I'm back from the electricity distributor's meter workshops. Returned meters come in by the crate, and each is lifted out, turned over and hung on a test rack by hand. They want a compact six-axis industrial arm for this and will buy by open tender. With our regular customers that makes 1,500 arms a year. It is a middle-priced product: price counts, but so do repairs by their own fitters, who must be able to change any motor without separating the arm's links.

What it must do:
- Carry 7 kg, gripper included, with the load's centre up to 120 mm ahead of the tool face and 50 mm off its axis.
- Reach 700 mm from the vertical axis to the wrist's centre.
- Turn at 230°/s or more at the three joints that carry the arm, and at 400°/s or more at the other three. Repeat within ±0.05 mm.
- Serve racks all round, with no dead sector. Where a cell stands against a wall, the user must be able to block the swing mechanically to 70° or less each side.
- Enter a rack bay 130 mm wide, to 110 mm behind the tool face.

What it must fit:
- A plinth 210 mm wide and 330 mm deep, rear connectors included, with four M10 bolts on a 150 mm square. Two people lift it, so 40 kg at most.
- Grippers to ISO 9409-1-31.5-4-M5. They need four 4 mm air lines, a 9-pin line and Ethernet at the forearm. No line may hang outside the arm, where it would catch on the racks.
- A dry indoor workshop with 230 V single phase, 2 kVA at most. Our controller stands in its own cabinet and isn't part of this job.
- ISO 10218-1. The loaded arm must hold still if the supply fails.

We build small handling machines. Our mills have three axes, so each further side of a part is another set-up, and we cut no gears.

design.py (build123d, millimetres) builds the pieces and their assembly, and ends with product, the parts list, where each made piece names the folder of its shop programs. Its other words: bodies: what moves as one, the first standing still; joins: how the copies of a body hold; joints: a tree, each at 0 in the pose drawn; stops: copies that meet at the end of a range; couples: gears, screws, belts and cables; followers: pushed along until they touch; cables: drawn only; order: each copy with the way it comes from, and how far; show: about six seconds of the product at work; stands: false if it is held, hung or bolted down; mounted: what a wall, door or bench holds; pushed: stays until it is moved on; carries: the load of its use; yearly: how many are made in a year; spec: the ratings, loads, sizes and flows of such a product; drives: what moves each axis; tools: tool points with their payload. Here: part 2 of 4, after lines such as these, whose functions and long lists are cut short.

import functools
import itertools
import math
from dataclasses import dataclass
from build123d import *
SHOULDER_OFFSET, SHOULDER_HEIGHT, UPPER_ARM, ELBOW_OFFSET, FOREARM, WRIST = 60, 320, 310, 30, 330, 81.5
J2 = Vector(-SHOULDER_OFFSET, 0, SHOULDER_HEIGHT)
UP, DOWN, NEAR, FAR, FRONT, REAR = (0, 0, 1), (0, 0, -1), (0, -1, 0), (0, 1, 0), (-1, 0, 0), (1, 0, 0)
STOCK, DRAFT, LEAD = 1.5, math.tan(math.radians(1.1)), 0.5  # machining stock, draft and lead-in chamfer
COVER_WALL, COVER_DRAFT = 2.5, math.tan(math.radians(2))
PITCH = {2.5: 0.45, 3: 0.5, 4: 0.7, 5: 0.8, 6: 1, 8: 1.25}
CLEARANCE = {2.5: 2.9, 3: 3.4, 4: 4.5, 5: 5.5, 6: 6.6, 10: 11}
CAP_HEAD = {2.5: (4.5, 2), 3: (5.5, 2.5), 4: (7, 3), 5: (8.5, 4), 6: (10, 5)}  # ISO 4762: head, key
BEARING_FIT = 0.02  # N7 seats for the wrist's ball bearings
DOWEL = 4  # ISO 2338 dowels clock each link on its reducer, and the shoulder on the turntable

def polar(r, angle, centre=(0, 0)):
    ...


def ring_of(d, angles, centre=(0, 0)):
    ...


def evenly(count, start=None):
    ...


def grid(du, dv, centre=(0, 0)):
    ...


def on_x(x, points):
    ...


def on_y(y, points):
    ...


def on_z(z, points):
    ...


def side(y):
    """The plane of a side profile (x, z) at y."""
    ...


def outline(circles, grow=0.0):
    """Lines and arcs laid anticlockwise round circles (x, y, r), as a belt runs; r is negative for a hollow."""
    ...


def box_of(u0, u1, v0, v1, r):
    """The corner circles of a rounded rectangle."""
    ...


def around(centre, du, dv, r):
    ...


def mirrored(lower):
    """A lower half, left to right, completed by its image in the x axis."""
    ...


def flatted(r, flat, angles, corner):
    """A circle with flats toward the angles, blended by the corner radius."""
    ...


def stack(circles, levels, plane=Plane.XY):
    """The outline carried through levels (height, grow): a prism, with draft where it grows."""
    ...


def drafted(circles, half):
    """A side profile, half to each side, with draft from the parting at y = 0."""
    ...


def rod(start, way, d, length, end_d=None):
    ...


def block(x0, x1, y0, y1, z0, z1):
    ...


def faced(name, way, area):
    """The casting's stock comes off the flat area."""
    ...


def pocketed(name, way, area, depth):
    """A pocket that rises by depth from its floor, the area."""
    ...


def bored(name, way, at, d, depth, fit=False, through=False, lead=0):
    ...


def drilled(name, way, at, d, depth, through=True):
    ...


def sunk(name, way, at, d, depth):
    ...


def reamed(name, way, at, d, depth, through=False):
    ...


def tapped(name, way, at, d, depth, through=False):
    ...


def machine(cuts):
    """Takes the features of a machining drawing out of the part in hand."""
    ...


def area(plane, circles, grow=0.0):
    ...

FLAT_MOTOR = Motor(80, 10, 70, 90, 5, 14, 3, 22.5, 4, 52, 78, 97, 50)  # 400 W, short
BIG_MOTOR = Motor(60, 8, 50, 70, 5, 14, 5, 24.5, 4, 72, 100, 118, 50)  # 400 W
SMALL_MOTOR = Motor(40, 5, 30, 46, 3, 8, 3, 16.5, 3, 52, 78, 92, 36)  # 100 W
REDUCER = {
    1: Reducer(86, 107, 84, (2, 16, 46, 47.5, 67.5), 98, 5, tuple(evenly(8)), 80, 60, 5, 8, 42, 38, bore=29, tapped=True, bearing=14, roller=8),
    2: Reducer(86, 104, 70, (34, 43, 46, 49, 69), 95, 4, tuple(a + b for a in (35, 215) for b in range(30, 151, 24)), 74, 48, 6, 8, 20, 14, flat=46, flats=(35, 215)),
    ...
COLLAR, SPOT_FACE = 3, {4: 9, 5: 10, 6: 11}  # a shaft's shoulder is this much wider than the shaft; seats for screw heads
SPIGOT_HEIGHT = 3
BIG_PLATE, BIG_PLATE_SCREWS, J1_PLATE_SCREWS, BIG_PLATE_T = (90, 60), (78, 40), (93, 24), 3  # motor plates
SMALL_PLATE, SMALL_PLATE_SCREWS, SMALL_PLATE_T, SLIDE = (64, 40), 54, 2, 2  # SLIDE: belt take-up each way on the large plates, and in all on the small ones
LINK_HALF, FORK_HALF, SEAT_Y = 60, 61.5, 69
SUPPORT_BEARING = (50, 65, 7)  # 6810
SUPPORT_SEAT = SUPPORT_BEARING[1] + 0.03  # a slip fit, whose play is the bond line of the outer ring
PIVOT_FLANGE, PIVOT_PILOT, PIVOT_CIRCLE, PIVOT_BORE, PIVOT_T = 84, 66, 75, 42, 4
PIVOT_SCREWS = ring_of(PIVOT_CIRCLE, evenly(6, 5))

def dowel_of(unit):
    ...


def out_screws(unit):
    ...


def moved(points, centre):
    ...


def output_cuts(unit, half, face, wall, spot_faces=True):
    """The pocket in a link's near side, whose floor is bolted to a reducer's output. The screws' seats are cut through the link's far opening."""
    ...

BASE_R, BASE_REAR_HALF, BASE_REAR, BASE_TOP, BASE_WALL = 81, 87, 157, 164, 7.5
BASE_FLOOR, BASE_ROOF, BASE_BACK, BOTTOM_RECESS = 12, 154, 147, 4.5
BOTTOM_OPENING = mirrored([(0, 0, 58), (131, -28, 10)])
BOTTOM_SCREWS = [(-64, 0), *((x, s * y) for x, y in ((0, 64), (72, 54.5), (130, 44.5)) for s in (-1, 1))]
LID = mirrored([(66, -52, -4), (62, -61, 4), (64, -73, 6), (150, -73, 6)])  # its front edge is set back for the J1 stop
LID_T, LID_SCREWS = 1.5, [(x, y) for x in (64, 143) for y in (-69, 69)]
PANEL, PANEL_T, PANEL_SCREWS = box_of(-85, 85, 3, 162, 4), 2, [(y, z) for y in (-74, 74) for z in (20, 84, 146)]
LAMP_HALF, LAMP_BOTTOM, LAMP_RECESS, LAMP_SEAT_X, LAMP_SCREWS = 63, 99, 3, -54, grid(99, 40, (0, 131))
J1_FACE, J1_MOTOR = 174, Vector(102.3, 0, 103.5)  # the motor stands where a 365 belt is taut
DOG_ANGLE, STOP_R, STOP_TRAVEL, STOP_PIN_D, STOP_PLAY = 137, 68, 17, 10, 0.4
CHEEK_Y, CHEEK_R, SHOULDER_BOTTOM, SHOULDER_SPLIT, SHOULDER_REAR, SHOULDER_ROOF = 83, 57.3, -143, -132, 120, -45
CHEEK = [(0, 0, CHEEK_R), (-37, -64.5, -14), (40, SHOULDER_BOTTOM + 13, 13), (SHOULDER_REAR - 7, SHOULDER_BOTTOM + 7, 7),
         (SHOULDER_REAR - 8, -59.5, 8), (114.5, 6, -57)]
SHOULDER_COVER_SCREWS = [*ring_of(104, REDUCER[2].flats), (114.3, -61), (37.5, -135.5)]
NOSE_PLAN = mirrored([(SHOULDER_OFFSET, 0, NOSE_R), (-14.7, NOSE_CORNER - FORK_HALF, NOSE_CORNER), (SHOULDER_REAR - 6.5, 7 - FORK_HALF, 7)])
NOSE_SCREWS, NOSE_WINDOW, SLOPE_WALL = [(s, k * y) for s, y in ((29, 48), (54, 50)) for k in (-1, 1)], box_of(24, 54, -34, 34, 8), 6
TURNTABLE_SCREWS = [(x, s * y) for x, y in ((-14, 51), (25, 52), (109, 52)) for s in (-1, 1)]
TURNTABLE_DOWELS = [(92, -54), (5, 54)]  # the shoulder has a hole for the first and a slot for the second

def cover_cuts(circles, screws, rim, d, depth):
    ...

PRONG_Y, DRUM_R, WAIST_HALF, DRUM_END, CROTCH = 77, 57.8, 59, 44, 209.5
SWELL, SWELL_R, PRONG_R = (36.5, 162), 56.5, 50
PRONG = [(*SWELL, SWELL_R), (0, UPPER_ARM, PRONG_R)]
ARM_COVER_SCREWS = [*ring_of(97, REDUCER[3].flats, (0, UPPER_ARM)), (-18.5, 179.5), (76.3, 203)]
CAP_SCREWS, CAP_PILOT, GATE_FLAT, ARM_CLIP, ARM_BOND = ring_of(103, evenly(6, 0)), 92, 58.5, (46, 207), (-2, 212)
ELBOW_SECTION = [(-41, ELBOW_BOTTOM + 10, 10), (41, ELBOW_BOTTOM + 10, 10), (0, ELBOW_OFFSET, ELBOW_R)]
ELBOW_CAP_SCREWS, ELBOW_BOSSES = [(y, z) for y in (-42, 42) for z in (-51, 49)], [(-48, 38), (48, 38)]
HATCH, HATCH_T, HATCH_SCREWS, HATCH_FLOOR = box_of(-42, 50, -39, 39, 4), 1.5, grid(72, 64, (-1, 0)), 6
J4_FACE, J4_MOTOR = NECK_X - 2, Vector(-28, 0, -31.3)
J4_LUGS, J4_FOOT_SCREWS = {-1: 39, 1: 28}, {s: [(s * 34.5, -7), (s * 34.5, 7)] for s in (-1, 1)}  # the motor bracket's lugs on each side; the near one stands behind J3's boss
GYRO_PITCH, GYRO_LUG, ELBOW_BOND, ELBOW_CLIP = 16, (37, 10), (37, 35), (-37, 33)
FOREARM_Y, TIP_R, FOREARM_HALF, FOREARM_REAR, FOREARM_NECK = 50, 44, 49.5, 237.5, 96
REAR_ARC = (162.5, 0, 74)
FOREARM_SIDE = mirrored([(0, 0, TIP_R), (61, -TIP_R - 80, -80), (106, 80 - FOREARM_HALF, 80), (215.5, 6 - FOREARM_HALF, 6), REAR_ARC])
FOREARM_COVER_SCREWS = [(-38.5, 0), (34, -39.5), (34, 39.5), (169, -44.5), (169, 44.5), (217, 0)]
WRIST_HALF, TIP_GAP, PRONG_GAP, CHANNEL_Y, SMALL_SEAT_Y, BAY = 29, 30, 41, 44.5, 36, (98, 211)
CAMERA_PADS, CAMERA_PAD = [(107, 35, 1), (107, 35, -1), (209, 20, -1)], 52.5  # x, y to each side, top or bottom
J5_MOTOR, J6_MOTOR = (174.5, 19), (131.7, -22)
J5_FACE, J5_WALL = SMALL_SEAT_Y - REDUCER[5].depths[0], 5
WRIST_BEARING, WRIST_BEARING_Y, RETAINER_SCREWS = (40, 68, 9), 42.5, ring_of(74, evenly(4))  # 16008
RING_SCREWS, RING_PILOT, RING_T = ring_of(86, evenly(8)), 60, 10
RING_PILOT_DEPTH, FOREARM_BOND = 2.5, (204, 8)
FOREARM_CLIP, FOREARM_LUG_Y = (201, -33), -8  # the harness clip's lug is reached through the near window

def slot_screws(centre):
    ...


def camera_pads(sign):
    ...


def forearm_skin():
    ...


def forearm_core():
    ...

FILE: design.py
def forearm_cuts():
    unit = REDUCER[5]
    pocket = flatted(unit.flange / 2 + 0.5, unit.flat + 0.5, unit.flats, 7)
    cuts = [
        *cover_cuts(FOREARM_SIDE, FOREARM_COVER_SCREWS, FOREARM_Y, 3, 6),
        pocketed("reducer pocket", NEAR, area(side(-SMALL_SEAT_Y), pocket), FOREARM_Y + STOCK - SMALL_SEAT_Y),
        bored("reducer pilot", NEAR, on_y(-SMALL_SEAT_Y, [(0, 0)]), unit.body, SMALL_SEAT_Y - TIP_GAP, fit=True, through=True),
        tapped("reducer screws", NEAR, on_y(-SMALL_SEAT_Y, ring_of(unit.circle, unit.angles)), unit.screw, SMALL_SEAT_Y - TIP_GAP, through=True),
        pocketed("retainer pocket", FAR, area(side(WRIST_BEARING_Y), pocket), FOREARM_Y + STOCK - WRIST_BEARING_Y),
        bored("bearing seat", FAR, on_y(WRIST_BEARING_Y, [(0, 0)]), WRIST_BEARING[1] - BEARING_FIT, WRIST_BEARING[2], fit=True),
        bored("bearing shoulder", FAR, on_y(WRIST_BEARING_Y - WRIST_BEARING[2], [(0, 0)]), CARTRIDGE_D + 0.6, WRIST_BEARING_Y - WRIST_BEARING[2] - TIP_GAP, through=True),
        sunk("bonding seat", FAR, on_y(SMALL_SEAT_Y + STOCK, [FOREARM_BOND]), 11, STOCK),
        tapped("bonding screw", FAR, on_y(SMALL_SEAT_Y, [FOREARM_BOND]), 4, SMALL_SEAT_Y - TIP_GAP, through=True),
        sunk("clip seat", NEAR, on_y(FOREARM_LUG_Y - STOCK, [FOREARM_CLIP]), 12, STOCK),
        tapped("clip screw", NEAR, on_y(FOREARM_LUG_Y, [FOREARM_CLIP]), 4, 8, through=True),
        tapped("retainer screws", FAR, on_y(WRIST_BEARING_Y, RETAINER_SCREWS), 3, 7),
        faced("rear", REAR, area(Plane.YZ.offset(FOREARM_REAR), around((0, 0), 104, 104, 10))),
        bored("ring pilot", REAR, on_x(FOREARM_REAR, [(0, 0)]), RING_PILOT, RING_PILOT_DEPTH, fit=True),
        tapped("ring screws", REAR, on_x(FOREARM_REAR, RING_SCREWS), 3, 7),
    ]
    for way, centre in ((NEAR, J5_MOTOR), (FAR, J6_MOTOR)):
        y = way[1] * SMALL_SEAT_Y
        cuts += [
            pocketed("motor seat", way, area(side(y), around(centre, SMALL_PLATE[0] + 2 * SLIDE + 1, SMALL_PLATE[1] + 1, 5.5)), FOREARM_Y + STOCK - SMALL_SEAT_Y),
            tapped("motor plate screws", way, on_y(y, slot_screws(centre)), 4, SMALL_SEAT_Y - TIP_GAP, through=True),
        ]
    for way in (UP, DOWN):
        z = way[2] * CAMERA_PAD
        cuts += [faced("camera pads", way, area(Plane.XY.offset(z), box_of(95, 220, -45, 45, 1))),
                 tapped("camera screws", way, on_z(z, camera_pads(way[2])), 3, 4)]
    return cuts


def make_forearm():
    with BuildPart() as forearm:
        add(forearm_skin())
        add(forearm_core(), mode=Mode.SUBTRACT)
        machine(forearm_cuts())
    return forearm.part


# ================================================================ wrist body (origin: J5)
WRIST_D, WRIST_FRONT = 80, -53
J6_FACE = WRIST_FRONT - REDUCER[6].depths[1]
CARTRIDGE_D, CARTRIDGE_SEAT, CARTRIDGE_SCREWS, GEAR_ROOM = 64, 22, ring_of(56, evenly(6)), 47
WRIST_PAD_X, WRIST_PAD = -26, (11, 10, WRIST_D / 2 + 1.5)  # a pad above and one below: length, width and height
# The gear room is a third full of gear grease, NLGI 1, which is renewed through a port in the upper pad's crown
GREASE_PORT = Vector(WRIST_PAD_X, 0, WRIST_PAD[2] + WRIST_PAD[1] / 2 * DRAFT)


@functools.cache
def wrist_skin():
    with BuildPart() as skin:
        add(drafted([(0, 0, WRIST_D / 2 + 0.5), (0.5, 0, WRIST_D / 2 + 0.5)], WRIST_HALF + 4))
        add(Rot(45, 0, 0) * rod((WRIST_FRONT - 4, 0, 0), REAR, WRIST_D, -WRIST_FRONT) & drafted(box_of(WRIST_FRONT - 1, 0, -50, 50, 1), REDUCER[6].flat))
        add(drafted(around((WRIST_PAD_X, 0), WRIST_PAD[0], 2 * WRIST_PAD[2], 1), WRIST_PAD[1] / 2))
        add([rod((0, s * (WRIST_HALF + STOCK), 0), (0, s, 0), 2 * TIP_R + 5, 15, 2 * TIP_R + 6) for s in (-1, 1)], mode=Mode.SUBTRACT)
    return skin.part


@functools.cache
def wrist_core():
    with BuildPart() as core:
        add(rod((0, -J5_FACE + J5_WALL + STOCK, 0), FAR, GEAR_ROOM, 45))
        add(rod((0, -J5_FACE + J5_WALL + STOCK, 0), FAR, WRIST_D - 12, 23.5))
        add(rod((0, CARTRIDGE_SEAT + STOCK, 0), FAR, CARTRIDGE_D - 2 * STOCK, 18))
        add(rod((0, -J5_FACE - STOCK, 0), NEAR, REDUCER[5].body + 2 - 2 * STOCK, 22))
        add(rod((0, 0, 0), NEAR, REDUCER[5].spigot - 2 * STOCK, 25))
        add(rod((-20, 0, 0), FRONT, 25, 25))
        add(rod((J6_FACE + REDUCER[6].depths[2] - 0.5, 0, 0), FRONT, REDUCER[6].back - 2 * STOCK, 28))
    return core.part


def wrist_cuts():
    unit = REDUCER[6]
    return [
        *(bored("side", way, on_y(way[1] * (WRIST_HALF + 2 * STOCK), [(0, 0)]), 2 * TIP_R + 5, 2 * STOCK) for way in (NEAR, FAR)),
        *output_cuts(REDUCER[5], WRIST_HALF, J5_FACE, J5_WALL, spot_faces=False),
        bored("cartridge seat", FAR, on_y(WRIST_HALF, [(0, 0)]), CARTRIDGE_D, WRIST_HALF - CARTRIDGE_SEAT, fit=True),
        tapped("cartridge screws", FAR, on_y(CARTRIDGE_SEAT, CARTRIDGE_SCREWS), 3, 6),
        faced("front", FRONT, area(Plane.YZ.offset(WRIST_FRONT), around((0, 0), 84, 84, 40))),
        bored("J6 reducer pilot", FRONT, on_x(WRIST_FRONT, [(0, 0)]), unit.back, unit.depths[2] - unit.depths[1] + 0.5, fit=True),
        tapped("J6 reducer screws", FRONT, on_x(WRIST_FRONT, ring_of(unit.circle, unit.angles)), unit.screw, 6.5),
        tapped("grease port", UP, [GREASE_PORT], 5, 22, through=True),
    ]


def make_wrist_body():
    with BuildPart() as wrist:
        add(wrist_skin())
        add(wrist_core(), mode=Mode.SUBTRACT)
        machine(wrist_cuts())
    return wrist.part


# ================================================================ moulded covers (z is the pull, z = 0 the rim)
SHOULDER_COVER = dict(rim=[(x, y, r - 0.6) for x, y, r in CHEEK], top=[(0, 0, 27), (63.5, -86.5, 27.5)], height=29, skirt=15.5, slope=31, screws=SHOULDER_COVER_SCREWS)
ARM_COVER = dict(rim=[(x, y, r - 0.3) for x, y, r in PRONG], top=[(*SWELL, 26.5), (0, UPPER_ARM, 19.7)], height=25, skirt=10.5, slope=30, screws=ARM_COVER_SCREWS)
COVER_SEAT, COVER_NOTCH = 4.5, 10.5
COVER_SLEEVE, SLEEVE_HEAD = 5.8, (7.5, 0.5)  # each screw clamps a headed steel sleeve, and the sleeve holds the plastic


def rounded_top(solid, level, r):
    """The solid with its upper rim rounded: the edges where the walls, which rise from z = 0 or below, end."""
    walls = [f for f in solid.faces() if f.bounding_box().min.Z < level and abs(f.normal_at().Z) < 0.5]
    edges = [e for f in walls for e in f.edges() if min(v.Z for v in e.vertices()) > level]
    return solid.fillet(r, edges)


def cover_body(rim, top, height, skirt, slope, wall=0.0, **_):
    """A side cover as a solid: a skirt, a slope and a flat top. With wall, the room inside it."""
    ease = wall * 0.2
    with BuildPart() as roof:
        add(stack(top, [(skirt - 0.5 - wall, slope + 1.2 - ease), (height - wall, -ease)]))
        if len(rim) > 2:
            add(block(-150, 200, -200, 150, -5, skirt - wall))
            fillet([e for e in roof.edges() if abs(e.center().Z - skirt + wall) < 0.01 and e.length < 250], 22 + wall)
        else:
            add(stack(top, [(-5, slope + 1.2 - ease), (skirt - 0.5 - wall, slope + 1.2 - ease)]))
    low = -1 if wall else 0
    body = stack(rim, [(low, -wall - low * COVER_DRAFT), (height + 1, -wall - (height + 1) * COVER_DRAFT)]) & roof.part
    return body.solids()[0] if wall else rounded_top(body.solids()[0], 3, 2.4)


def side_cover_outer(cover):
    with BuildPart() as outer:
        add(cover_body(**cover))
        for x, y in cover["screws"]:
            add(notch(cover, x, y, 0), mode=Mode.SUBTRACT)
    return outer.part


def notch(cover, x, y, wall):
    """The recess for a cover screw, open toward the rim."""
    rim = Face(outline(cover["rim"])).outer_wire().closest_points((x, y, 0))[0]
    out = (rim - Vector(x, y, 0)).normalized() * 9
    circles = [(x, y, COVER_NOTCH / 2), (x + out.X, y + out.Y, COVER_NOTCH / 2)]
    return stack(circles, [(COVER_SEAT - wall, wall - 0.5), (COVER_SEAT + 30, wall + 0.5)])


def side_cover_room(cover):
    with BuildPart() as room:
        add(cover_body(**cover, wall=COVER_WALL))
        for x, y in cover["screws"]:
            add(rod((x, y, -2), UP, COVER_NOTCH + 2, 6, COVER_NOTCH + 2.4), mode=Mode.SUBTRACT)
            add(notch(cover, x, y, 2), mode=Mode.SUBTRACT)
    return room.part


def cover_holes(screws, d, top):
    return [rod((x, y, -0.5), UP, CLEARANCE[d] + 0.2, top + 0.5, CLEARANCE[d]) for x, y in screws]


def sleeve_holes(cover):
    return [rod((x, y, -0.5), UP, COVER_SLEEVE, COVER_SEAT + 0.5) for x, y in cover["screws"]]


def side_cover(cover, hand=1):
    with BuildPart() as part:
        add(side_cover_outer(cover))
        add(side_cover_room(cover), mode=Mode.SUBTRACT)
        add(sleeve_holes(cover), mode=Mode.SUBTRACT)
        if hand < 0:
            mirror(about=Plane.YZ, mode=Mode.REPLACE)
    return part.part


def make_shoulder_belt_cover():
    return side_cover(SHOULDER_COVER)


def make_shoulder_cable_cover():
    return side_cover(SHOULDER_COVER, -1)


def make_arm_belt_cover():
    return side_cover(ARM_COVER)


def make_arm_cable_cover():
    return side_cover(ARM_COVER, -1)


# Forearm cover: flat over the prong, then a crowned hump that carries the pod. The same piece serves both sides.
TIP_HEIGHT, HUMP_HEIGHT, HUMP_CROWN, HUMP_CENTRE, HUMP_RAMP, HUMP_TAIL, THIN_WALL = 7, 18, 125, 117, (46, 70), 32, 2
POD_SEAT, POD_MOUTH, POD_FRONT, POD_HALF, POD_HEIGHT, POD_CROWN, DISH_START = 11, 112.5, 122, 37.5, 31, 83, 66
POD_PLAN = mirrored([(POD_MOUTH - 20, 4 - POD_HALF, 4), (172.5, 19 - POD_HALF, 19), (124, 0, 70)])
POD_SCREWS, POD_PLATE_SCREWS = [(150, -31.8), (150, 31.8)], [((POD_MOUTH + POD_FRONT) / 2, s * 32) for s in (-1, 1)]
POD_WINDOW, FOREARM_SEATS = box_of(128, 184, -26, 26, 12), [3, 3, 3, 3, 3, 5]


def hump(x, y):
    """The height of the forearm cover's top."""
    crown = HUMP_HEIGHT - y * y / (2 * HUMP_CROWN)
    ramp = min(max((HUMP_RAMP[1] - math.hypot(min(x - HUMP_CENTRE, 0), y * 0.85)) / (HUMP_RAMP[1] - HUMP_RAMP[0]), 0), 1)
    tail = min(max((x - REAR_ARC[0] - math.sqrt(REAR_ARC[2] ** 2 - y * y)) / HUMP_TAIL + 1, 0), 1.6)
    height = TIP_HEIGHT + (crown - TIP_HEIGHT) * ramp * ramp * (3 - 2 * ramp)
    return height - (height - 6.5) * (1 - math.cos(tail * math.pi / 2)) / (1 + 0.25 * max(tail - 1, 0))


def forearm_cover_body(wall=0.0):
    sections = []
    for x in range(-52, 246, 6):
        top = [Vector(x, y, hump(x, y) - wall) for y in range(-54, 55, 9)]
        sections.append(Wire([Edge.make_spline(top, parameters=list(range(len(top)))), *Wire.make_polygon([top[-1], (x, 54, -12), (x, -54, -12), top[0]], close=False).edges()]))
    low = -1 if wall else 0
    skirt = stack(FOREARM_SIDE, [(low, -0.3 - wall - low * COVER_DRAFT), (25, -0.3 - wall - 25 * COVER_DRAFT)])
    body = (skirt & Solid.make_loft(sections)).solids()[0]
    return body if wall else rounded_top(body, 2, 1.8)


def pod_recess(wall=0.0):
    """The pod's seat and the dish in front of its mouth."""
    rise = (HUMP_HEIGHT - POD_SEAT) / (POD_MOUTH - DISH_START)
    seat = stack(POD_PLAN, [(POD_SEAT - wall, 0.4 + wall), (30, 1.2 + wall)])
    dish = Wire.make_polygon([(POD_MOUTH - 0.3, -60, POD_SEAT - wall), (POD_MOUTH + 9, -60, POD_SEAT + 2.4 - wall), (POD_MOUTH + 9, -60, 30), (POD_MOUTH - 60, -60, 30), (POD_MOUTH - 60, -60, POD_SEAT + 60 * rise - wall)])
    return [seat & block(POD_MOUTH - 0.3, 250, -60, 60, 0, 40), Solid.extrude(Face(dish), (0, 120, 0))]


@functools.cache
def forearm_cover_outer():
    with BuildPart() as outer:
        add(forearm_cover_body())
        for tool in pod_recess():
            add(tool, mode=Mode.SUBTRACT)
        add([rod((x, y, seat), UP, 6.2, 20, 7.2) for (x, y), seat in zip(FOREARM_COVER_SCREWS, FOREARM_SEATS)], mode=Mode.SUBTRACT)
        add(stack(POD_WINDOW, [(POD_SEAT - THIN_WALL - 0.5, 0), (POD_SEAT + 1, 0.1)]), mode=Mode.SUBTRACT)
    return outer.part


@functools.cache
def forearm_cover_room():
    with BuildPart() as room:
        add(forearm_cover_body(THIN_WALL))
        for tool in pod_recess(THIN_WALL):
            add(tool, mode=Mode.SUBTRACT)
        add([rod((x, y, -2), UP, 8.8, 25, 10.4) for x, y in FOREARM_COVER_SCREWS], mode=Mode.SUBTRACT)
    return room.part


def forearm_cover_holes():
    return [*(h for p, seat in zip(FOREARM_COVER_SCREWS, FOREARM_SEATS) for h in cover_holes([p], 3, seat)),
            *(rod((x, y, POD_SEAT - 3), UP, CLEARANCE[3], 3) for x, y in POD_SCREWS + POD_PLATE_SCREWS)]


def make_forearm_cover():
    with BuildPart() as cover:
        add(forearm_cover_outer())
        add(forearm_cover_room(), mode=Mode.SUBTRACT)
        add(forearm_cover_holes(), mode=Mode.SUBTRACT)
    return cover.part


def pod_section(x, drop=0.0, half=POD_HALF + 4):
    """A section of the pod's crown."""
    peak = POD_HEIGHT - drop
    edge = peak - POD_CROWN + math.sqrt(POD_CROWN ** 2 - half ** 2)
    return Wire([Edge.make_three_point_arc((x, -half, edge), (x, 0, peak), (x, half, edge)),
                 *Wire.make_polygon([(x, half, edge), (x, half, -6), (x, -half, -6), (x, -half, edge)], close=False).edges()])


def pod_body(wall=0.0):
    crown = Solid.make_loft([pod_section(x, wall + max(x - 152, 0) ** 2 / 110) for x in range(80, 201, 8)])
    top = [(x - 11 * (x > POD_MOUTH), y, r) for x, y, r in POD_PLAN]
    low = -1 if wall else 0
    walls = Solid.make_loft([Plane.XY.offset(low) * outline(POD_PLAN, -wall), Plane.XY.offset(33) * outline(top, -wall - 1.2)], ruled=True)
    body = (walls & crown).solids()[0]
    return body if wall else rounded_top(body, 5, 3.5)


@functools.cache
def pod_outer():
    return pod_body() & block(POD_FRONT, 250, -60, 60, -5, 50)


@functools.cache
def pod_room():
    with BuildPart() as room:
        add(pod_body(THIN_WALL))
        add([stack([(x, y, 2.8), (x, y * 1.25, 2.8)], [(-2, 0), (38, 0.45)]) for x, y in POD_SCREWS], mode=Mode.SUBTRACT)
        add([rod((x, y, -2), UP, 2.4, 14, 2.2) for x, y in POD_SCREWS])
    return room.part


def make_pod():
    with BuildPart() as pod:
        add(pod_outer())
        add(pod_room(), mode=Mode.SUBTRACT)
    return pod.part


# Elbow cap: x is across the arm, y is up from J3
CAP_ARC, CAP_CROWN, CAP_SEAT, CAP_GROOVE = (-6, 165, 28.7), 300, 3, 9.5  # height of the arc's centre, its radius, the cap's depth


def elbow_cap_body(wall=0.0):
    height, radius, depth = CAP_ARC
    low = -1 if wall else 0
    walls = stack(ELBOW_SECTION, [(low, -wall - low * 2 * COVER_DRAFT), (32, -wall - 64 * COVER_DRAFT)])
    arc = [(x, height, depth - wall - x * x / (2 * CAP_CROWN)) for x in (-60, 0, 60)]
    half = Wire([Edge.make_three_point_arc(*arc), *Wire.make_polygon([arc[2], (60, height, depth - radius), (-60, height, depth - radius), arc[0]], close=False).edges()])
    dome = Solid.revolve(Face(half).rotate(hinge := Axis((0, height, depth - radius), REAR), -50), 100, hinge)
    body = (walls & dome).solids()[0]
    return body if wall else rounded_top(body, 1, 2.4)


def cap_groove(x, y, wall):
    out = Vector(math.copysign(9, x), 0 if y > 0 else -9)
    return stack([(x, y, CAP_GROOVE / 2), (x + out.X, y + out.Y, CAP_GROOVE / 2)], [(CAP_SEAT - wall * 2.5, wall - 0.4), (35, wall + 0.6)])


@functools.cache
def elbow_cap_outer():
    return elbow_cap_body() - [cap_groove(x, y, 0) for x, y in ELBOW_CAP_SCREWS]


@functools.cache
def elbow_cap_room():
    return elbow_cap_body(COVER_WALL) - [cap_groove(x, y, 2) for x, y in ELBOW_CAP_SCREWS]


def make_elbow_cap():
    with BuildPart() as cap:
        add(elbow_cap_outer())
        add(elbow_cap_room(), mode=Mode.SUBTRACT)
        add(cover_holes(ELBOW_CAP_SCREWS, 4, CAP_SEAT), mode=Mode.SUBTRACT)
    return cap.part


# Nose cover: x runs up the slope from the shoulder's tip
NOSE_COVER = mirrored([(77.5, 0, 76), (44, -25, 35.5), (60.5, -58.5, 2)])
NOSE_T, NOSE_LIP = 2.2, 3


def nose_lip():
    return stack(NOSE_WINDOW, [(-NOSE_LIP, -1.1), (0.5, -0.9)]) - stack(NOSE_WINDOW, [(-NOSE_LIP - 1, -2.4), (1, -2.6)])


def nose_cover_outer():
    with BuildPart() as outer:
        add(stack(NOSE_COVER, [(0, 0), (NOSE_T, -0.08)]))
        fillet(outer.faces().sort_by(Axis.Z)[-1].edges(), 1.5)
        add([rod((x, y, NOSE_T + 0.1), DOWN, 6.92, 1.76, CLEARANCE[3]) for x, y in NOSE_SCREWS], mode=Mode.SUBTRACT)
        add([rod((x, y, -1), UP, CLEARANCE[3], 4) for x, y in NOSE_SCREWS], mode=Mode.SUBTRACT)
    return outer.part


def make_nose_cover():
    with BuildPart() as cover:
        add(nose_cover_outer())
        add(nose_lip())
    return cover.part


# Lamp cover and lens: z points forward from the J1 axis, y is the height
LENS, LENS_Z, BEZEL, LENS_FLANGE = (57, 7), 122, (62, 13), 1.2
LAMP_BOARD, LAMP_BOARD_SCREWS, LAMP_BOARD_AT, LAMP_SEAT = (74, 26), [(-32.5, LENS_Z + 8), (32.5, LENS_Z + 8)], 65, 3


def oblong(size, y):
    return [(s * (size[0] - size[1]) / 2, y, size[1] / 2) for s in (-1, 1)]


def lamp_drum(r):
    return rod((0, 80, 0), FAR, 2 * r, 100)


def lamp_cover_bosses():
    return [*(rod((x, y, -LAMP_SEAT_X), UP, 11.6, 16, 12.4) for x, y in LAMP_SCREWS), *(rod((x, y, LAMP_BOARD_AT), UP, 5.2, 14, 5.8) for x, y in LAMP_BOARD_SCREWS)]


def lamp_cover_pins():
    return [rod((x, y, LAMP_BOARD_AT - 1), UP, 1.8, 7.5, 1.6) for x, y in LAMP_BOARD_SCREWS]

def lamp_cover_outer():
    plan = box_of(0.4 - LAMP_HALF, LAMP_HALF - 0.4, LAMP_BOTTOM + 0.4, BASE_TOP, 3)
    with BuildPart() as outer:
        add(stack(plan, [(40, 0), (90, -1)]))
        add(lamp_drum(BASE_R), mode=Mode.INTERSECT)
        add(stack(oblong(BEZEL, LENS_Z), [(70, 1.5), (84, 0)]) & lamp_drum(BASE_R + 1.2))
        add(stack(oblong(LENS, LENS_Z), [(68, 0.05), (86, 0.35)]), mode=Mode.SUBTRACT)
        add([rod((x, y, LAMP_SEAT - LAMP_SEAT_X), UP, 7.8, 20, 8.6) for x, y in LAMP_SCREWS], mode=Mode.SUBTRACT)
        add([rod((x, y, -LAMP_SEAT_X - 1), UP, CLEARANCE[4], 5) for x, y in LAMP_SCREWS], mode=Mode.SUBTRACT)
    return outer.part


def make_lamp_cover():
    with BuildPart() as cover:
        add(lamp_cover_outer())
        add(lamp_drum(BASE_R - COVER_WALL) - lamp_cover_bosses(), mode=Mode.SUBTRACT)
        add(lamp_cover_pins(), mode=Mode.SUBTRACT)
    return cover.part


def lens_room():
    return lamp_drum(BASE_R - COVER_WALL - LENS_FLANGE) + (stack(oblong(LENS, LENS_Z), [(68, -1.1), (86, -1.6)]) & lamp_drum(BASE_R))


def make_lens():
    with BuildPart() as lens:
        add(stack(oblong(LENS, LENS_Z), [(68, 0.3), (86, 0)]) & lamp_drum(BASE_R + 1.8))
        add(stack(oblong(LENS, LENS_Z), [(68, 1.9), (86, 1.8)]) & lamp_drum(BASE_R - COVER_WALL - 0.05))
        add(lens_room(), mode=Mode.SUBTRACT)
    return lens.part


# ================================================================ turned pieces (z is the axis)
SLIP = 0.03  # comes off every spigot and journal that slides home
END_FLOAT = 0.5  # the reducer locates each link; the fork's far bearing is free by this much along its journal
SLEEVE_ROOM = SPIGOT_HEIGHT + 1.8  # a lip at this height over a hollow reducer's output traps its sleeve


def turned(outside, inside=(), edge=LEAD):
    """The half section (r, z) of a piece whose diameters run up from z = 0 in steps (d, to z); outer corners are chamfered, and small steps are ramps."""
    def steps(rows):
        ramps = [0, *(1.5 * (0 < b - a < 1.2) - 1.5 * (0 < a - b < 1.2) for (a, _), (b, _) in zip(rows, rows[1:])), 0]
        return [p for k, ((d, z), below) in enumerate(zip(rows, [0, *(z for _, z in rows)])) for p in ((d / 2, below - min(ramps[k], 0)), (d / 2, z - max(ramps[k + 1], 0)))]

    corners = steps(outside) + steps(inside or [(0, outside[-1][1])])[::-1]
    points = []
    for a, b, c in zip(corners[-1:] + corners, corners, corners[1:] + corners[:1]):
        come, go = Vector(b) - Vector(a), Vector(c) - Vector(b)
        size = min(edge, come.length / 3, go.length / 3)
        if b[0] and come.cross(go).Z > 0 and abs(come.dot(go)) < 1e-6:
            points += [tuple(round(v, 3) for v in Vector(b) + way.normalized() * size)[:2] for way in (-come, go)]
        else:
            points.append(b)
    return points


def spin(points):
    """Revolves a half section about z into the part in hand."""
    with BuildSketch(Plane.XZ) as half:
        Polygon(*points, align=None)
    revolve(half.sketch, Axis.Z)


def turned_piece(section, cuts=()):
    with BuildPart() as piece:
        spin(section)
        machine(cuts)
    return piece.part


# Hollow pivot of J2 and J3; z = 0 is the end of its journal
PIVOT_SEAT, PIVOT_FLOAT = SEAT_Y - LINK_HALF + SUPPORT_BEARING[2], 0.09  # the pilot's play lets it find the reducer's axis
PIVOT = turned([(SUPPORT_BEARING[0] - SLIP, SUPPORT_BEARING[2] + END_FLOAT), (54, SUPPORT_BEARING[2] + 2), (PIVOT_PILOT - PIVOT_FLOAT, PIVOT_SEAT), (PIVOT_FLANGE, PIVOT_SEAT + PIVOT_T)],
               [(PIVOT_BORE, PIVOT_SEAT + PIVOT_T)])
PIVOT_CUTS = [drilled("flange screws", UP, on_z(PIVOT_SEAT + PIVOT_T, [(-x, y) for x, y in PIVOT_SCREWS]), CLEARANCE[4], PIVOT_T)]


def make_pivot():
    return turned_piece(PIVOT, PIVOT_CUTS)


# End cap of the upper arm's drum, with the J2 support bearing's seat
CAP_SPIGOT, CAP_SINK = 4, 9
CAP_TOP = CAP_SPIGOT + LINK_HALF - DRUM_END
DRUM_CAP = turned([(CAP_PILOT - SLIP, CAP_SPIGOT), (116.5, CAP_TOP)], [(82, 8), (60, CAP_TOP - SUPPORT_BEARING[2]), (SUPPORT_SEAT, CAP_TOP)])
DRUM_CAP_CUTS = [sunk("screw heads", UP, on_z(CAP_TOP, CAP_SCREWS), 8, CAP_SINK),
                 drilled("screws", UP, on_z(CAP_TOP - CAP_SINK, CAP_SCREWS), CLEARANCE[4], CAP_TOP - CAP_SINK - CAP_SPIGOT)]


def make_drum_cap():
    return turned_piece(DRUM_CAP, DRUM_CAP_CUTS)


# The metal band between elbow and forearm; z points to the wrist
RING_D, RING_RECESS, RING_SPIGOT, RING_SINKS = 97, 1.5, 2, (5.5, 3.5)
RING_TOP = RING_T + RING_SPIGOT
ROLL_RING = turned([(RING_D, RING_T), (RING_PILOT - SLIP, RING_TOP)], [(REDUCER[4].body + 3, RING_RECESS), (REDUCER[4].spigot, RING_RECESS + SLEEVE_ROOM), (20, RING_TOP)], 0.8)
ROLL_RING_CUTS = [sunk("output screw heads", UP, on_z(RING_TOP, out_screws(REDUCER[4])), 8, RING_SINKS[0]),
                  drilled("output screws", UP, on_z(RING_TOP - RING_SINKS[0], out_screws(REDUCER[4])), CLEARANCE[4], RING_TOP - RING_SINKS[0] - RING_RECESS),
                  reamed("dowel", UP, on_z(RING_TOP, [dowel_of(REDUCER[4])]), DOWEL, RING_TOP - RING_RECESS, through=True),
                  sunk("forearm screw heads", DOWN, on_z(0, RING_SCREWS), 6, RING_SINKS[1]),
                  drilled("forearm screws", DOWN, on_z(RING_SINKS[1], RING_SCREWS), CLEARANCE[3], RING_T - RING_SINKS[1]),
                  bored("J4 origin mark", DOWN, on_z(0, [(RING_D / 2 + 1.6, 0)]), 4.4, RING_T, through=True)]


def make_roll_ring():
    return turned_piece(ROLL_RING, ROLL_RING_CUTS)


# The bright ring that guards J6's output bearing
WRIST_RING_T = 6.5
WRIST_RING = turned([(WRIST_D, WRIST_RING_T)], [(REDUCER[6].output + 1, WRIST_RING_T)], 1)
WRIST_RING_CUTS = [*(pocketed("notch over the reducer's flat", DOWN, area(Plane.XY.offset(2), around((s * (REDUCER[6].flat + 7), 0), 14, 40, 5.5)), 2) for s in (-1, 1)),
                   drilled("screws", DOWN, on_z(0, ring_of(REDUCER[6].circle, REDUCER[6].angles)), CLEARANCE[3], WRIST_RING_T)]


def make_wrist_ring():
    return turned_piece(WRIST_RING, WRIST_RING_CUTS)


# Tool flange, ISO 9409-1-31.5-4-M5: spigot 40 h8, recess 20 H7, pin 5 H7
TOOL_DISC, TOOL_FACE, TOOL_CIRCLE = 4.5, WRIST + J6_FACE, 31.5
TOOL_FLANGE = turned([(REDUCER[6].output, TOOL_DISC), (39.98, TOOL_FACE)], [(REDUCER[6].spigot, TOOL_FACE - 6), (20, TOOL_FACE)])
TOOL_FLANGE_CUTS = [tapped("tool screws", UP, on_z(TOOL_FACE, ring_of(TOOL_CIRCLE, evenly(4))), 5, 9),
                    reamed("tool pin", UP, on_z(TOOL_FACE, ring_of(TOOL_CIRCLE, [90])), 5, 6),
                    drilled("output screws", DOWN, on_z(0, out_screws(REDUCER[6])), CLEARANCE[3], TOOL_DISC),
                    reamed("dowel", DOWN, on_z(0, [dowel_of(REDUCER[6])]), DOWEL, TOOL_DISC, through=True)]


def make_tool_flange():
    return turned_piece(TOOL_FLANGE, TOOL_FLANGE_CUTS)


# Cartridge: the wrist's far journal, which carries the J6 bevel pinion
PINION_BEARING, PINION_BEARING_Y, CARTRIDGE_T = (8, 22, 11), 26, 5  # 30/8
CARTRIDGE_TOP = WRIST_BEARING_Y - CARTRIDGE_SEAT
CARTRIDGE = turned([(CARTRIDGE_D - SLIP, CARTRIDGE_T), (46, CARTRIDGE_TOP - WRIST_BEARING[2] - END_FLOAT), (WRIST_BEARING[0] - SLIP, CARTRIDGE_TOP)],
                   [(24, PINION_BEARING_Y - CARTRIDGE_SEAT), (PINION_BEARING[1] - BEARING_FIT / 2, PINION_BEARING_Y + PINION_BEARING[2] - CARTRIDGE_SEAT), (18, CARTRIDGE_TOP)])
CARTRIDGE_CUTS = [drilled("screws", DOWN, on_z(0, CARTRIDGE_SCREWS), CLEARANCE[3], CARTRIDGE_T)]


def make_cartridge():
    return turned_piece(CARTRIDGE, CARTRIDGE_CUTS)


MITRE_TEETH, MITRE_FACE, MITRE_BACK, MITRE_SCREW, SHAFT_FLAT = 20, 4.5, 21, 17, 0.5  # module 1
SHIM, PINION_SHAFT_Y, PINION_PULLEY_Y, PINION_END_Y = 0.5, 9, 44.5, 52.5  # a shim behind each mitre gear sets their backlash to 0.05
PINION_SHAFT = turned([(d, y - PINION_SHAFT_Y) for d, y in ((8 - SLIP, MITRE_BACK + SHIM), (8 + COLLAR, PINION_BEARING_Y), (8.006, PINION_BEARING_Y + PINION_BEARING[2]), (8 - SLIP, PINION_END_Y))])
PINION_SHAFT_CUTS = [pocketed("flat", REAR, area(Plane.YZ.offset(4 - SHAFT_FLAT), around((0, y - PINION_SHAFT_Y), 20, 6.4, 3.1)), 1) for y in (MITRE_SCREW, PINION_PULLEY_Y + 4)]


def make_pinion_shaft():
    return turned_piece(PINION_SHAFT, PINION_SHAFT_CUTS)


def sleeve_section(unit, tube, bore, length):
    """A liner that turns with a hollow reducer's output and keeps the harness off its input shaft."""
    return turned([(tube, length - 9), (unit.bore + 0.09, length - 1.5), (unit.bore + 4, length)], [(bore, length)], 0.9)


SLEEVE_LENGTH = {1: 75, 4: 61}
SLEEVE = {1: sleeve_section(REDUCER[1], 28, 25, SLEEVE_LENGTH[1]), 4: sleeve_section(REDUCER[4], 19.4, 17, SLEEVE_LENGTH[4])}


def make_j1_sleeve():
    return turned_piece(SLEEVE[1])


def make_j4_sleeve():
    return turned_piece(SLEEVE[4])


# J1's stop pin: its shank runs in the base's slot, a washer under the roof keeps it there, and the dog meets its head
STOP_SHANK, STOP_HEAD = BASE_TOP - BASE_ROOF + 1, (15, 11)
STOP_PIN = turned([(STOP_PIN_D, STOP_SHANK), (STOP_HEAD[0], STOP_SHANK + STOP_HEAD[1])])
STOP_PIN_CUTS = [tapped("washer screw", DOWN, on_z(0, [(0, 0)]), 5, 8)]


def make_stop_pin():
    return turned_piece(STOP_PIN, STOP_PIN_CUTS)


# ---------------------------------------------------------------- toothed pulleys
# Each seats on its shaft's shoulder. A motor's pulley guides the belt on both sides: its outer flange is a disc, which is screwed on after the belt.
@dataclass(frozen=True)
class Htd:
    """An HTD belt, its groove (ISO 13050), and the sizes of the pulleys that go with it."""
    pitch: float
    cord: float  # height of the pitch line over the tips
    width: float
    back: float
    depth: float
    root_r: float
    tip_r: float
    flank: float  # degrees
    flange_t: float
    flange_height: float
    hub_length: float
    hub_wall: float
    screw: float


HTD_5M, HTD_3M = Htd(5, 0.57, 9, 1.7, 2.2, 1.6, 0.5, 6, 1.5, 2.5, 8.5, 7, 4), Htd(3, 0.38, 6, 1.2, 1.3, 0.9, 0.3, 9, 1, 1.6, 5.5, 5, 3)
BELT_PLAY, DISC_T = 1, 1.5


@dataclass(frozen=True)
class Pulley:
    """From z = 0 up: hub, flange and track. Where there is no room for a hub, the set screws lie in two grooves, below the belt."""
    belt: Htd
    teeth: int
    bore: float
    hub: bool = True

    @property
    def tip(self):
        return round(self.teeth * self.belt.pitch / math.pi - 2 * self.belt.cord, 2)

    @property
    def flange(self):
        return self.tip + 2 * self.belt.flange_height

    @property
    def track(self):
        """The two ends of the teeth."""
        start = self.hub * self.belt.hub_length + self.belt.flange_t
        return start, start + self.belt.width + BELT_PLAY

    @property
    def screw_at(self):
        """Radius and height of the set screws' mouths."""
        return (self.bore / 2 + self.belt.hub_wall, self.belt.hub_length / 2) if self.hub else (self.tip / 2, sum(self.track) / 2)

    def section(self, track_d):
        hub = [(self.bore + 2 * self.belt.hub_wall, self.belt.hub_length)] * self.hub
        return turned([*hub, (self.flange, self.track[0]), (track_d, self.track[1])], [(self.bore, self.track[1])], 0.3)

    def profile(self):
        """The circles of the toothed outline: for each groove a tip radius, the root and a tip radius."""
        belt, lean = self.belt, math.radians(self.belt.flank)
        root, tips = self.tip / 2 - belt.depth + belt.root_r, self.tip / 2 - belt.tip_r
        half = math.degrees(lean + math.asin((belt.root_r + belt.tip_r - root * math.sin(lean)) / tips))
        return [(*polar(r, a + s * half), size) for a in evenly(self.teeth, 0) for s, r, size in ((-1, tips, belt.tip_r), (0, root, -belt.root_r), (1, tips, belt.tip_r))]


BIG_DRIVE, J1_DRIVEN, J2_DRIVEN, BIG_DRIVEN = Pulley(HTD_5M, 28, 14), Pulley(HTD_5M, 36, 38), Pulley(HTD_5M, 38, 14), Pulley(HTD_5M, 32, 14, hub=False)
SMALL_DRIVE, J4_DRIVEN, SMALL_PULLEY = Pulley(HTD_3M, 28, 8), Pulley(HTD_3M, 40, 26), Pulley(HTD_3M, 28, 8, hub=False)


def pulley(size):
    core = size.tip - 2 * size.belt.depth - 1
    with BuildPart() as wheel:
        spin(size.section(core))
        with BuildSketch(Plane.XY.offset(size.track[0])):
            add(area(Plane.XY, size.profile()))
            Circle(core / 2 - 1, mode=Mode.SUBTRACT)
        extrude(amount=size.track[1] - size.track[0])
        for way in (REAR, FAR):
            add(rod((0, 0, size.screw_at[1]), way, size.belt.screw, size.screw_at[0] + 0.1), mode=Mode.SUBTRACT)
    return wheel.part


def make_large_motor_pulley():
    return pulley(BIG_DRIVE)


def make_small_motor_pulley():
    return pulley(SMALL_DRIVE)


def make_j1_input_pulley():
    return pulley(J1_DRIVEN)


def make_j2_input_pulley():
    return pulley(J2_DRIVEN)


def make_large_input_pulley():
    return pulley(BIG_DRIVEN)


def make_j4_input_pulley():
    return pulley(J4_DRIVEN)


def make_small_pulley():
    return pulley(SMALL_PULLEY)


# ================================================================ milled pieces
# Turntable: the shoulder's floor; its origin is the middle of J1's output face
TURNTABLE_AT = Vector(0, 0, J1_FACE)
HUB_D, HUB_T, TURNTABLE_T, TURNTABLE_FLOOR, TURNTABLE_SINK = 112, 3, J2.Z + SHOULDER_SPLIT - J1_FACE, 7, 6.5
SKIRT, SKIRT_BORE = 7.5, REDUCER[1].flange + 1  # the hub hangs over the reducer's flange
DOG, HUB_LUG, HUB_CORNER, HUB_ROOT = (72, 14), (59.5, 18), 2, 6.5  # radius and width of the stop dog and of the two side lugs; their corners
TURNTABLE_PLAN, TURNTABLE_WELL = moved(NOSE_PLAN, (-SHOULDER_OFFSET, 0)), [(0, 0, 41), (0, 40, 16)]
SHOULDER_GYRO = (-79, 0)  # the board's screws lie under the nose cover's opening
SHOULDER_GYRO_SCREWS = [(SHOULDER_GYRO[0], s * GYRO_PITCH / 2) for s in (-1, 1)]


def hub_plan():
    circles = []
    for angle, (reach, width) in ((90, HUB_LUG), (DOG_ANGLE, DOG), (270, HUB_LUG)):
        root, tip = HUB_D / 2 + HUB_ROOT + 0.002, reach - HUB_CORNER
        half = [(root, math.asin((width / 2 + HUB_ROOT) / root), -HUB_ROOT), (tip, math.asin((width / 2 - HUB_CORNER) / tip), HUB_CORNER)]
        circles += [*((*polar(r, angle + s * math.degrees(a)), size) for s in (-1, 1) for r, a, size in half[::-s]), (0, 0, HUB_D / 2)]
    return circles


def turntable_cuts():
    unit, screws = REDUCER[1], moved(TURNTABLE_SCREWS, (-SHOULDER_OFFSET, 0))
    return [
        pocketed("cable well", UP, area(Plane.XY.offset(TURNTABLE_FLOOR), TURNTABLE_WELL), TURNTABLE_T - TURNTABLE_FLOOR),
        tapped("gyro screws", UP, on_z(TURNTABLE_T, SHOULDER_GYRO_SCREWS), 3, 7),
        reamed("shoulder dowels", UP, on_z(TURNTABLE_T, moved(TURNTABLE_DOWELS, (-SHOULDER_OFFSET, 0))), DOWEL, 5),
        bored("skirt", DOWN, on_z(-SKIRT, [(0, 0)]), SKIRT_BORE, SKIRT),
        bored("output pilot", DOWN, on_z(0, [(0, 0)]), unit.spigot, SLEEVE_ROOM, fit=True),
        bored("cable way", DOWN, on_z(SLEEVE_ROOM, [(0, 0)]), 29, TURNTABLE_FLOOR - SLEEVE_ROOM, through=True),
        drilled("output screws", DOWN, on_z(0, out_screws(unit)), CLEARANCE[unit.out_screw], TURNTABLE_FLOOR),
        reamed("dowel", DOWN, on_z(0, [dowel_of(unit)]), DOWEL, TURNTABLE_FLOOR, through=True),
        sunk("shoulder screw heads", DOWN, on_z(HUB_T, screws), 11, TURNTABLE_SINK),
        drilled("shoulder screws", DOWN, on_z(HUB_T + TURNTABLE_SINK, screws), CLEARANCE[6], TURNTABLE_T - HUB_T - TURNTABLE_SINK),
    ]


def make_turntable():
    with BuildPart() as plate:
        add(stack(TURNTABLE_PLAN, [(HUB_T, -0.3), (TURNTABLE_T, -0.3)]))
        extrude(area(Plane.XY.offset(-SKIRT), hub_plan()), SKIRT + HUB_T, UP)
        machine(turntable_cuts())
    return plate.part


# Pod plate: x is across the pod's mouth, y its height, z points forward
SOCKET_CUT, SOCKET_SCREWS, SOCKET_HEIGHT = {"D-sub": (19, 11), "RJ45": (19, 15)}, 25, 15  # DE-9 flange, screws 25 apart; the RJ45 coupler has the same ears
SOCKET_DEPTH, UNION_DEPTH, AIR_PITCH, POD_PLATE_T = 14, 22, 50, POD_FRONT - POD_MOUTH  # the depths count back from a panel's face
POD_PLATE = [(1 - POD_HALF, 1, 1), (POD_HALF - 1, 1, 1), (33.2, 20.3, 3.5), (0, POD_HEIGHT - POD_CROWN, POD_CROWN), (-33.2, 20.3, 3.5)]
POD_PORTS = [(s * AIR_PITCH / 2, SOCKET_HEIGHT - 1) for s in (-1, 1)]


def pod_plate_cuts(socket):
    return [
        pocketed("socket window", UP, area(Plane.XY.offset(-0.3), around((0, SOCKET_HEIGHT), *SOCKET_CUT[socket], 2.5)), POD_PLATE_T + 0.3),
        tapped("socket screws", UP, on_z(POD_PLATE_T, [(s * SOCKET_SCREWS / 2, SOCKET_HEIGHT) for s in (-1, 1)]), 3, 7.5),
        drilled("air unions", UP, on_z(POD_PLATE_T, POD_PORTS), 8.2, POD_PLATE_T),
        tapped("cover screws", NEAR, on_y(0, [(y, POD_PLATE_T / 2) for _, y in POD_PLATE_SCREWS]), 3, 6),
    ]


def pod_plate(socket):
    with BuildPart() as plate:
        extrude(area(Plane.XY, POD_PLATE), POD_PLATE_T, UP)
        machine(pod_plate_cuts(socket))
    return plate.part


def make_near_pod_plate():
    return pod_plate("D-sub")


def make_far_pod_plate():
    return pod_plate("RJ45")


# ================================================================ sheet pieces (z = 0 is the face that bears)
def sheet(circles, thickness, holes=(), slots=(), windows=()):
    """A flat plate with holes (d, points), slots (width, travel, angle, points) and windows (circles)."""
    with BuildPart() as plate:
        with BuildSketch():
            add(area(Plane.XY, circles))
            for d, points in holes:
                with Locations(*points):
                    Circle(d / 2, mode=Mode.SUBTRACT)
            for width, travel, angle, points in slots:
                with Locations(*points):
                    SlotCenterToCenter(travel, width, rotation=angle, mode=Mode.SUBTRACT)
            for window in windows:
                add(area(Plane.XY, window), mode=Mode.SUBTRACT)
        extrude(amount=thickness)
    return plate.part


def motor_screws(motor):
    return ring_of(motor.circle, evenly(4))


def motor_holes(motor):
    return [(motor.pilot + 0.4, [(0, 0)]), (CLEARANCE[motor.screw], motor_screws(motor))]


def make_large_motor_plate():
    return sheet(around((0, 0), *BIG_PLATE, 12), BIG_PLATE_T, motor_holes(BIG_MOTOR), [(CLEARANCE[4], 2 * SLIDE, 90, grid(*BIG_PLATE_SCREWS))])


def make_j1_motor_plate():
    (a, b), (c, _) = (v / 2 for v in J1_PLATE_SCREWS), motor_screws(FLAT_MOTOR)[0]
    edge = mirrored([(-a, -b - SLIDE, 7), (-c, -c, 8), (c, -c, 8), (a, -b - SLIDE, 7)])
    return sheet(edge, BIG_PLATE_T, motor_holes(FLAT_MOTOR), [(CLEARANCE[4], 2 * SLIDE, 90, grid(*J1_PLATE_SCREWS))])


def pulley_flange(size, motor):
    with BuildPart() as disc:
        with BuildSketch():
            Circle(size.flange / 2)
            Circle(motor.end_screw / 2 + 0.1, mode=Mode.SUBTRACT)
        extrude(amount=DISC_T)
    return disc.part


def make_large_pulley_flange():
    return pulley_flange(BIG_DRIVE, BIG_MOTOR)


def make_small_pulley_flange():
    return pulley_flange(SMALL_DRIVE, SMALL_MOTOR)


def make_small_motor_plate():
    return sheet(around((0, 0), *SMALL_PLATE, 5.5), SMALL_PLATE_T, motor_holes(SMALL_MOTOR), [(CLEARANCE[4], SLIDE, 0, slot_screws((0, 0)))])


# J4 motor bracket: a hat whose feet stand on two lugs in the elbow; z is the motor's shaft
HAT_T, HAT_BEND, HAT_HALF, HAT_TAB, HAT_HEIGHTS, HAT_TAPER = 2, 2, 26, 40.5, (40, 25), (-10, -45)
HAT_DEPTHS = {-s: x - J4_MOTOR.X for s, x in J4_LUGS.items()}  # the legs toward -x and +x
HAT_SLIDE = 2.5  # the slots' whole travel


def make_j4_motor_bracket():
    with BuildPart() as hat:
        with BuildSketch(Plane.XZ):
            with BuildLine():
                leg, left, right = HAT_HALF - HAT_T / 2, -HAT_DEPTHS[-1] - HAT_T / 2, -HAT_DEPTHS[1] - HAT_T / 2
                FilletPolyline((-HAT_TAB, left), (-leg, left), (-leg, HAT_T / 2), (leg, HAT_T / 2), (leg, right), (HAT_TAB, right), radius=HAT_BEND + HAT_T / 2)
            trace(line_width=HAT_T)
        extrude(amount=HAT_HEIGHTS[0] / 2, both=True)
        with BuildSketch(Plane.YZ):
            edge = [(HAT_HEIGHTS[0] / 2, 5), (HAT_HEIGHTS[0] / 2, HAT_TAPER[0]), (HAT_HEIGHTS[1] / 2, HAT_TAPER[1]), (HAT_HEIGHTS[1] / 2, right - 5)]
            Polygon(*edge[::-1], *((-y, z) for y, z in edge), align=None)
        extrude(amount=HAT_TAB + 1, both=True, mode=Mode.INTERSECT)
        with BuildSketch():
            for d, points in motor_holes(SMALL_MOTOR):
                with Locations(*points):
                    Circle(d / 2)
        extrude(amount=HAT_T, mode=Mode.SUBTRACT)
        with BuildSketch():
            with Locations(*J4_FOOT_SCREWS[-1], *J4_FOOT_SCREWS[1]):
                SlotCenterToCenter(HAT_SLIDE, CLEARANCE[4], rotation=90)
        extrude(amount=right - 5, mode=Mode.SUBTRACT)
    return hat.part


def make_lid():
    return sheet(LID, LID_T, [(CLEARANCE[4], LID_SCREWS)])


BOTTOM_T, STANDOFF_D, STANDOFF_HEIGHT = 2, 4.2, 10
BRAKE_BOARD, BRAKE_BOARD_SCREWS, BOARD_T, GYRO_BOARD, SPACER = (76, 60), grid(68, 52), 1.6, box_of(-4, 29, -12.5, 12.5, 2), 3


def make_bottom_plate():
    return sheet([(x, y, r + 11.5) for x, y, r in BOTTOM_OPENING], BOTTOM_T, [(CLEARANCE[4], BOTTOM_SCREWS), (STANDOFF_D, BRAKE_BOARD_SCREWS)])


# Connector plate: x is the arm's y, y is the height
POWER_GLAND, SIGNAL_GLAND, LAN_SOCKET, USER_SOCKET = (-48, 65.5), (48, 36), (-44, 106), (46, 139)
AIR_INLETS = [(y, z) for y in (-43, -58) for z in (128, 146)]
USER_SOCKET_SCREWS = [(USER_SOCKET[0] + s * SOCKET_SCREWS / 2, USER_SOCKET[1]) for s in (-1, 1)]
# Behind each gland a pillar holds the floor cable's socket, into which the harness is plugged: its gland, its width and height, and the pillar's offset
CONNECTORS, PILLAR_LENGTH = {"Power": (POWER_GLAND, (13, 50), -31), "Signal": (SIGNAL_GLAND, (13, 28), 24)}, 30
PILLARS = [(y, z + offset) for (y, z), _, offset in CONNECTORS.values()]


def make_connector_plate():
    holes = [(CLEARANCE[4], PANEL_SCREWS + PILLARS), (25.4, [POWER_GLAND]), (20.4, [SIGNAL_GLAND]), (12.4, [LAN_SOCKET]), (8.4, AIR_INLETS), (CLEARANCE[3], USER_SOCKET_SCREWS)]
    return sheet(PANEL, PANEL_T, holes, windows=[around(USER_SOCKET, *SOCKET_CUT["D-sub"], 2.5)])


def make_elbow_hatch():
    return sheet(HATCH, HATCH_T, [(CLEARANCE[3], HATCH_SCREWS)])


RETAINER_T = 1.5


def make_bearing_retainer():
    return sheet(flatted(REDUCER[5].flange / 2 + 0.2, REDUCER[5].flat, REDUCER[5].flats, 7), RETAINER_T, [(WRIST_BEARING[1] - 7, [(0, 0)]), (CLEARANCE[3], RETAINER_SCREWS)])


EDGE_PAD = (14, 8, 1.5)  # guards a prong's front edge


def make_edge_pad():
    return sheet(around((0, 0), *EDGE_PAD[:2], 1), EDGE_PAD[2])


# ================================================================ circuit boards, bare
GYRO_HOLES = [(0, s * GYRO_PITCH / 2) for s in (-1, 1)]
SOCKET_TALL, GYRO_SOCKET, LAMP_SOCKET = 6, (7.5, 0), (0, -7)  # JST PH top-entry sockets
BRAKE_SOCKETS = {"supply": (10, -23), "brakes": (0, 23), "lamp": (-22, -23)}
LAMP_BOARD_HOLES = moved(LAMP_BOARD_SCREWS, (0, -LENS_Z))


def make_brake_board():
    return sheet(around((0, 0), *BRAKE_BOARD, 2), BOARD_T, [(3.2, BRAKE_BOARD_SCREWS)])


def make_gyro_board():
    return sheet(GYRO_BOARD, BOARD_T, [(3.2, GYRO_HOLES)])


def make_lamp_board():
    return sheet(around((0, 0), *LAMP_BOARD, 2), BOARD_T, [(2.5, LAMP_BOARD_HOLES)])


# ================================================================ bought parts, drawn simply
def thread(male, d, start, end, pitch=None):
    return {"male": male, "d": d, "pitch": pitch or PITCH[d], "from": list(start), "to": list(end)}


def tube(bore, d, z0, z1):
    return [(bore / 2, z0), (d / 2, z0), (d / 2, z1), (bore / 2, z1)]


def hexagon(flats, z0, z1):
    return Solid.extrude(Face(Wire.make_polygon([(*polar(flats / math.sqrt(3), a), z0) for a in evenly(6, 0)])), (0, 0, z1 - z0))


def screw(kind, d, length):
    """ISO 4762, 7380 or 10642, or a tapping screw; the shank points down from the face that bears."""
    r = d / 2
    head = {"ISO4762": [(r, 0), (CAP_HEAD.get(d, (0,))[0] / 2, 0), (CAP_HEAD.get(d, (0,))[0] / 2, d)], "ISO7380": [(r, 0), (0.95 * d, 0), (0.9 * d, 0.2 * d), (0.4 * d, 0.55 * d)],
            "ISO10642": [(r, -0.62 * d), (1.12 * d, 0)], "TAPPING": [(r, 0), (0.95 * d, 0), (0.95 * d, 0.48 * d), (0.62 * d, 0.83 * d)]}[kind]
    top = head[-1][1]
    with BuildPart() as part:
        spin([(0, -length), (r * (0.2 if kind == "TAPPING" else 0.78), -length), (r, -length + d * (0.8 if kind == "TAPPING" else 0.12)), *head, (0, top)])
        add(hexagon(CAP_HEAD[d][1] if kind == "ISO4762" else 0.62 * d, top - 0.45 * d, top + 1), mode=Mode.SUBTRACT)
    return part.part


def set_screw(d, length):
    with BuildPart() as part:
        spin([(0, -length), (0.39 * d, -length), (d / 2, 0.12 * d - length), (d / 2, 0), (0, 0)])
        add(hexagon(d / 2, -0.45 * length, 1), mode=Mode.SUBTRACT)
    return part.part


def ring(bore, d, z0, z1):
    return turned_piece(tube(bore, d, z0, z1))


def cover_sleeve():
    """A headed compression limiter; its knurl, which bites into the cover, is not drawn."""
    top = COVER_SEAT + SLEEVE_HEAD[1]
    return turned_piece(turned([(COVER_SLEEVE + 0.04, COVER_SEAT), (SLEEVE_HEAD[0], top)], [(CLEARANCE[4], top)], 0.15))


def bearing_ring(size, outer):
    """One ring of a sealed ball bearing, with its half of the raceway."""
    bore, d, width = size
    middle, ball = (bore + d) / 4, min((d - bore) * 0.14, width * 0.3)
    with BuildPart() as part:
        spin(tube(2 * middle + 0.3, d, 0, width) if outer else tube(bore, 2 * middle - 0.3, 0, width))
        with Locations((0, 0, width / 2)):
            Torus(middle, ball, mode=Mode.SUBTRACT)
    return part.part


# ---------------------------------------------------------------- servo motor: the shaft points up from its face at z = 0
def motor_flat(motor):
    return motor.encoder / 2 - 9


POWER_PLUG, ENCODER_PLUG = (11, 8, 16, 6), (8, 6, 13, 5)  # width, height, length, and the depth of the socket; neither fits the other's


def keyed(width, height, length, grip=0.0):
    """A plug, or its socket's hollow, from z = 0 up; one corner is cut."""
    w, h = width / 2 + grip, height / 2 + grip
    return Solid.extrude(Face(Wire.make_polygon([(-w, -h, 0), (w, -h, 0), (w, h - 2, 0), (w - 2, h, 0), (-w, h, 0)])), (0, 0, length))


def plug_places(motor):
    """The floors of the power socket, in the back of the brake's body, and of the encoder socket, in the flat of its cap."""
    flat = motor_flat(motor)
    return at((-6, flat + 5.5, POWER_PLUG[3] - motor.brake), DOWN, REAR), at((6.5, flat - ENCODER_PLUG[3], -motor.brake - 4.5), FAR, REAR)


def motor_stator(motor):
    with BuildPart() as part:
        add(stack(around((0, 0), motor.square, motor.square, motor.corner), [(-motor.stator, 0), (0, 0)]))
        add(rod((0, 0, 0), UP, motor.pilot, SMALL_PLATE_T))
        add(rod((0, 0, -9), DOWN, 0.55 * motor.square + 1, motor.stator - 18), mode=Mode.SUBTRACT)
        add(rod((0, 0, 5), DOWN, motor.shaft + COLLAR + 0.06, 20), mode=Mode.SUBTRACT)
        add(rod((0, 0, 5), DOWN, motor.shaft + 0.06, motor.stator + 6), mode=Mode.SUBTRACT)
        add([rod(p, DOWN, motor.screw, 9) for p in on_z(0, motor_screws(motor))], mode=Mode.SUBTRACT)
    return part.part
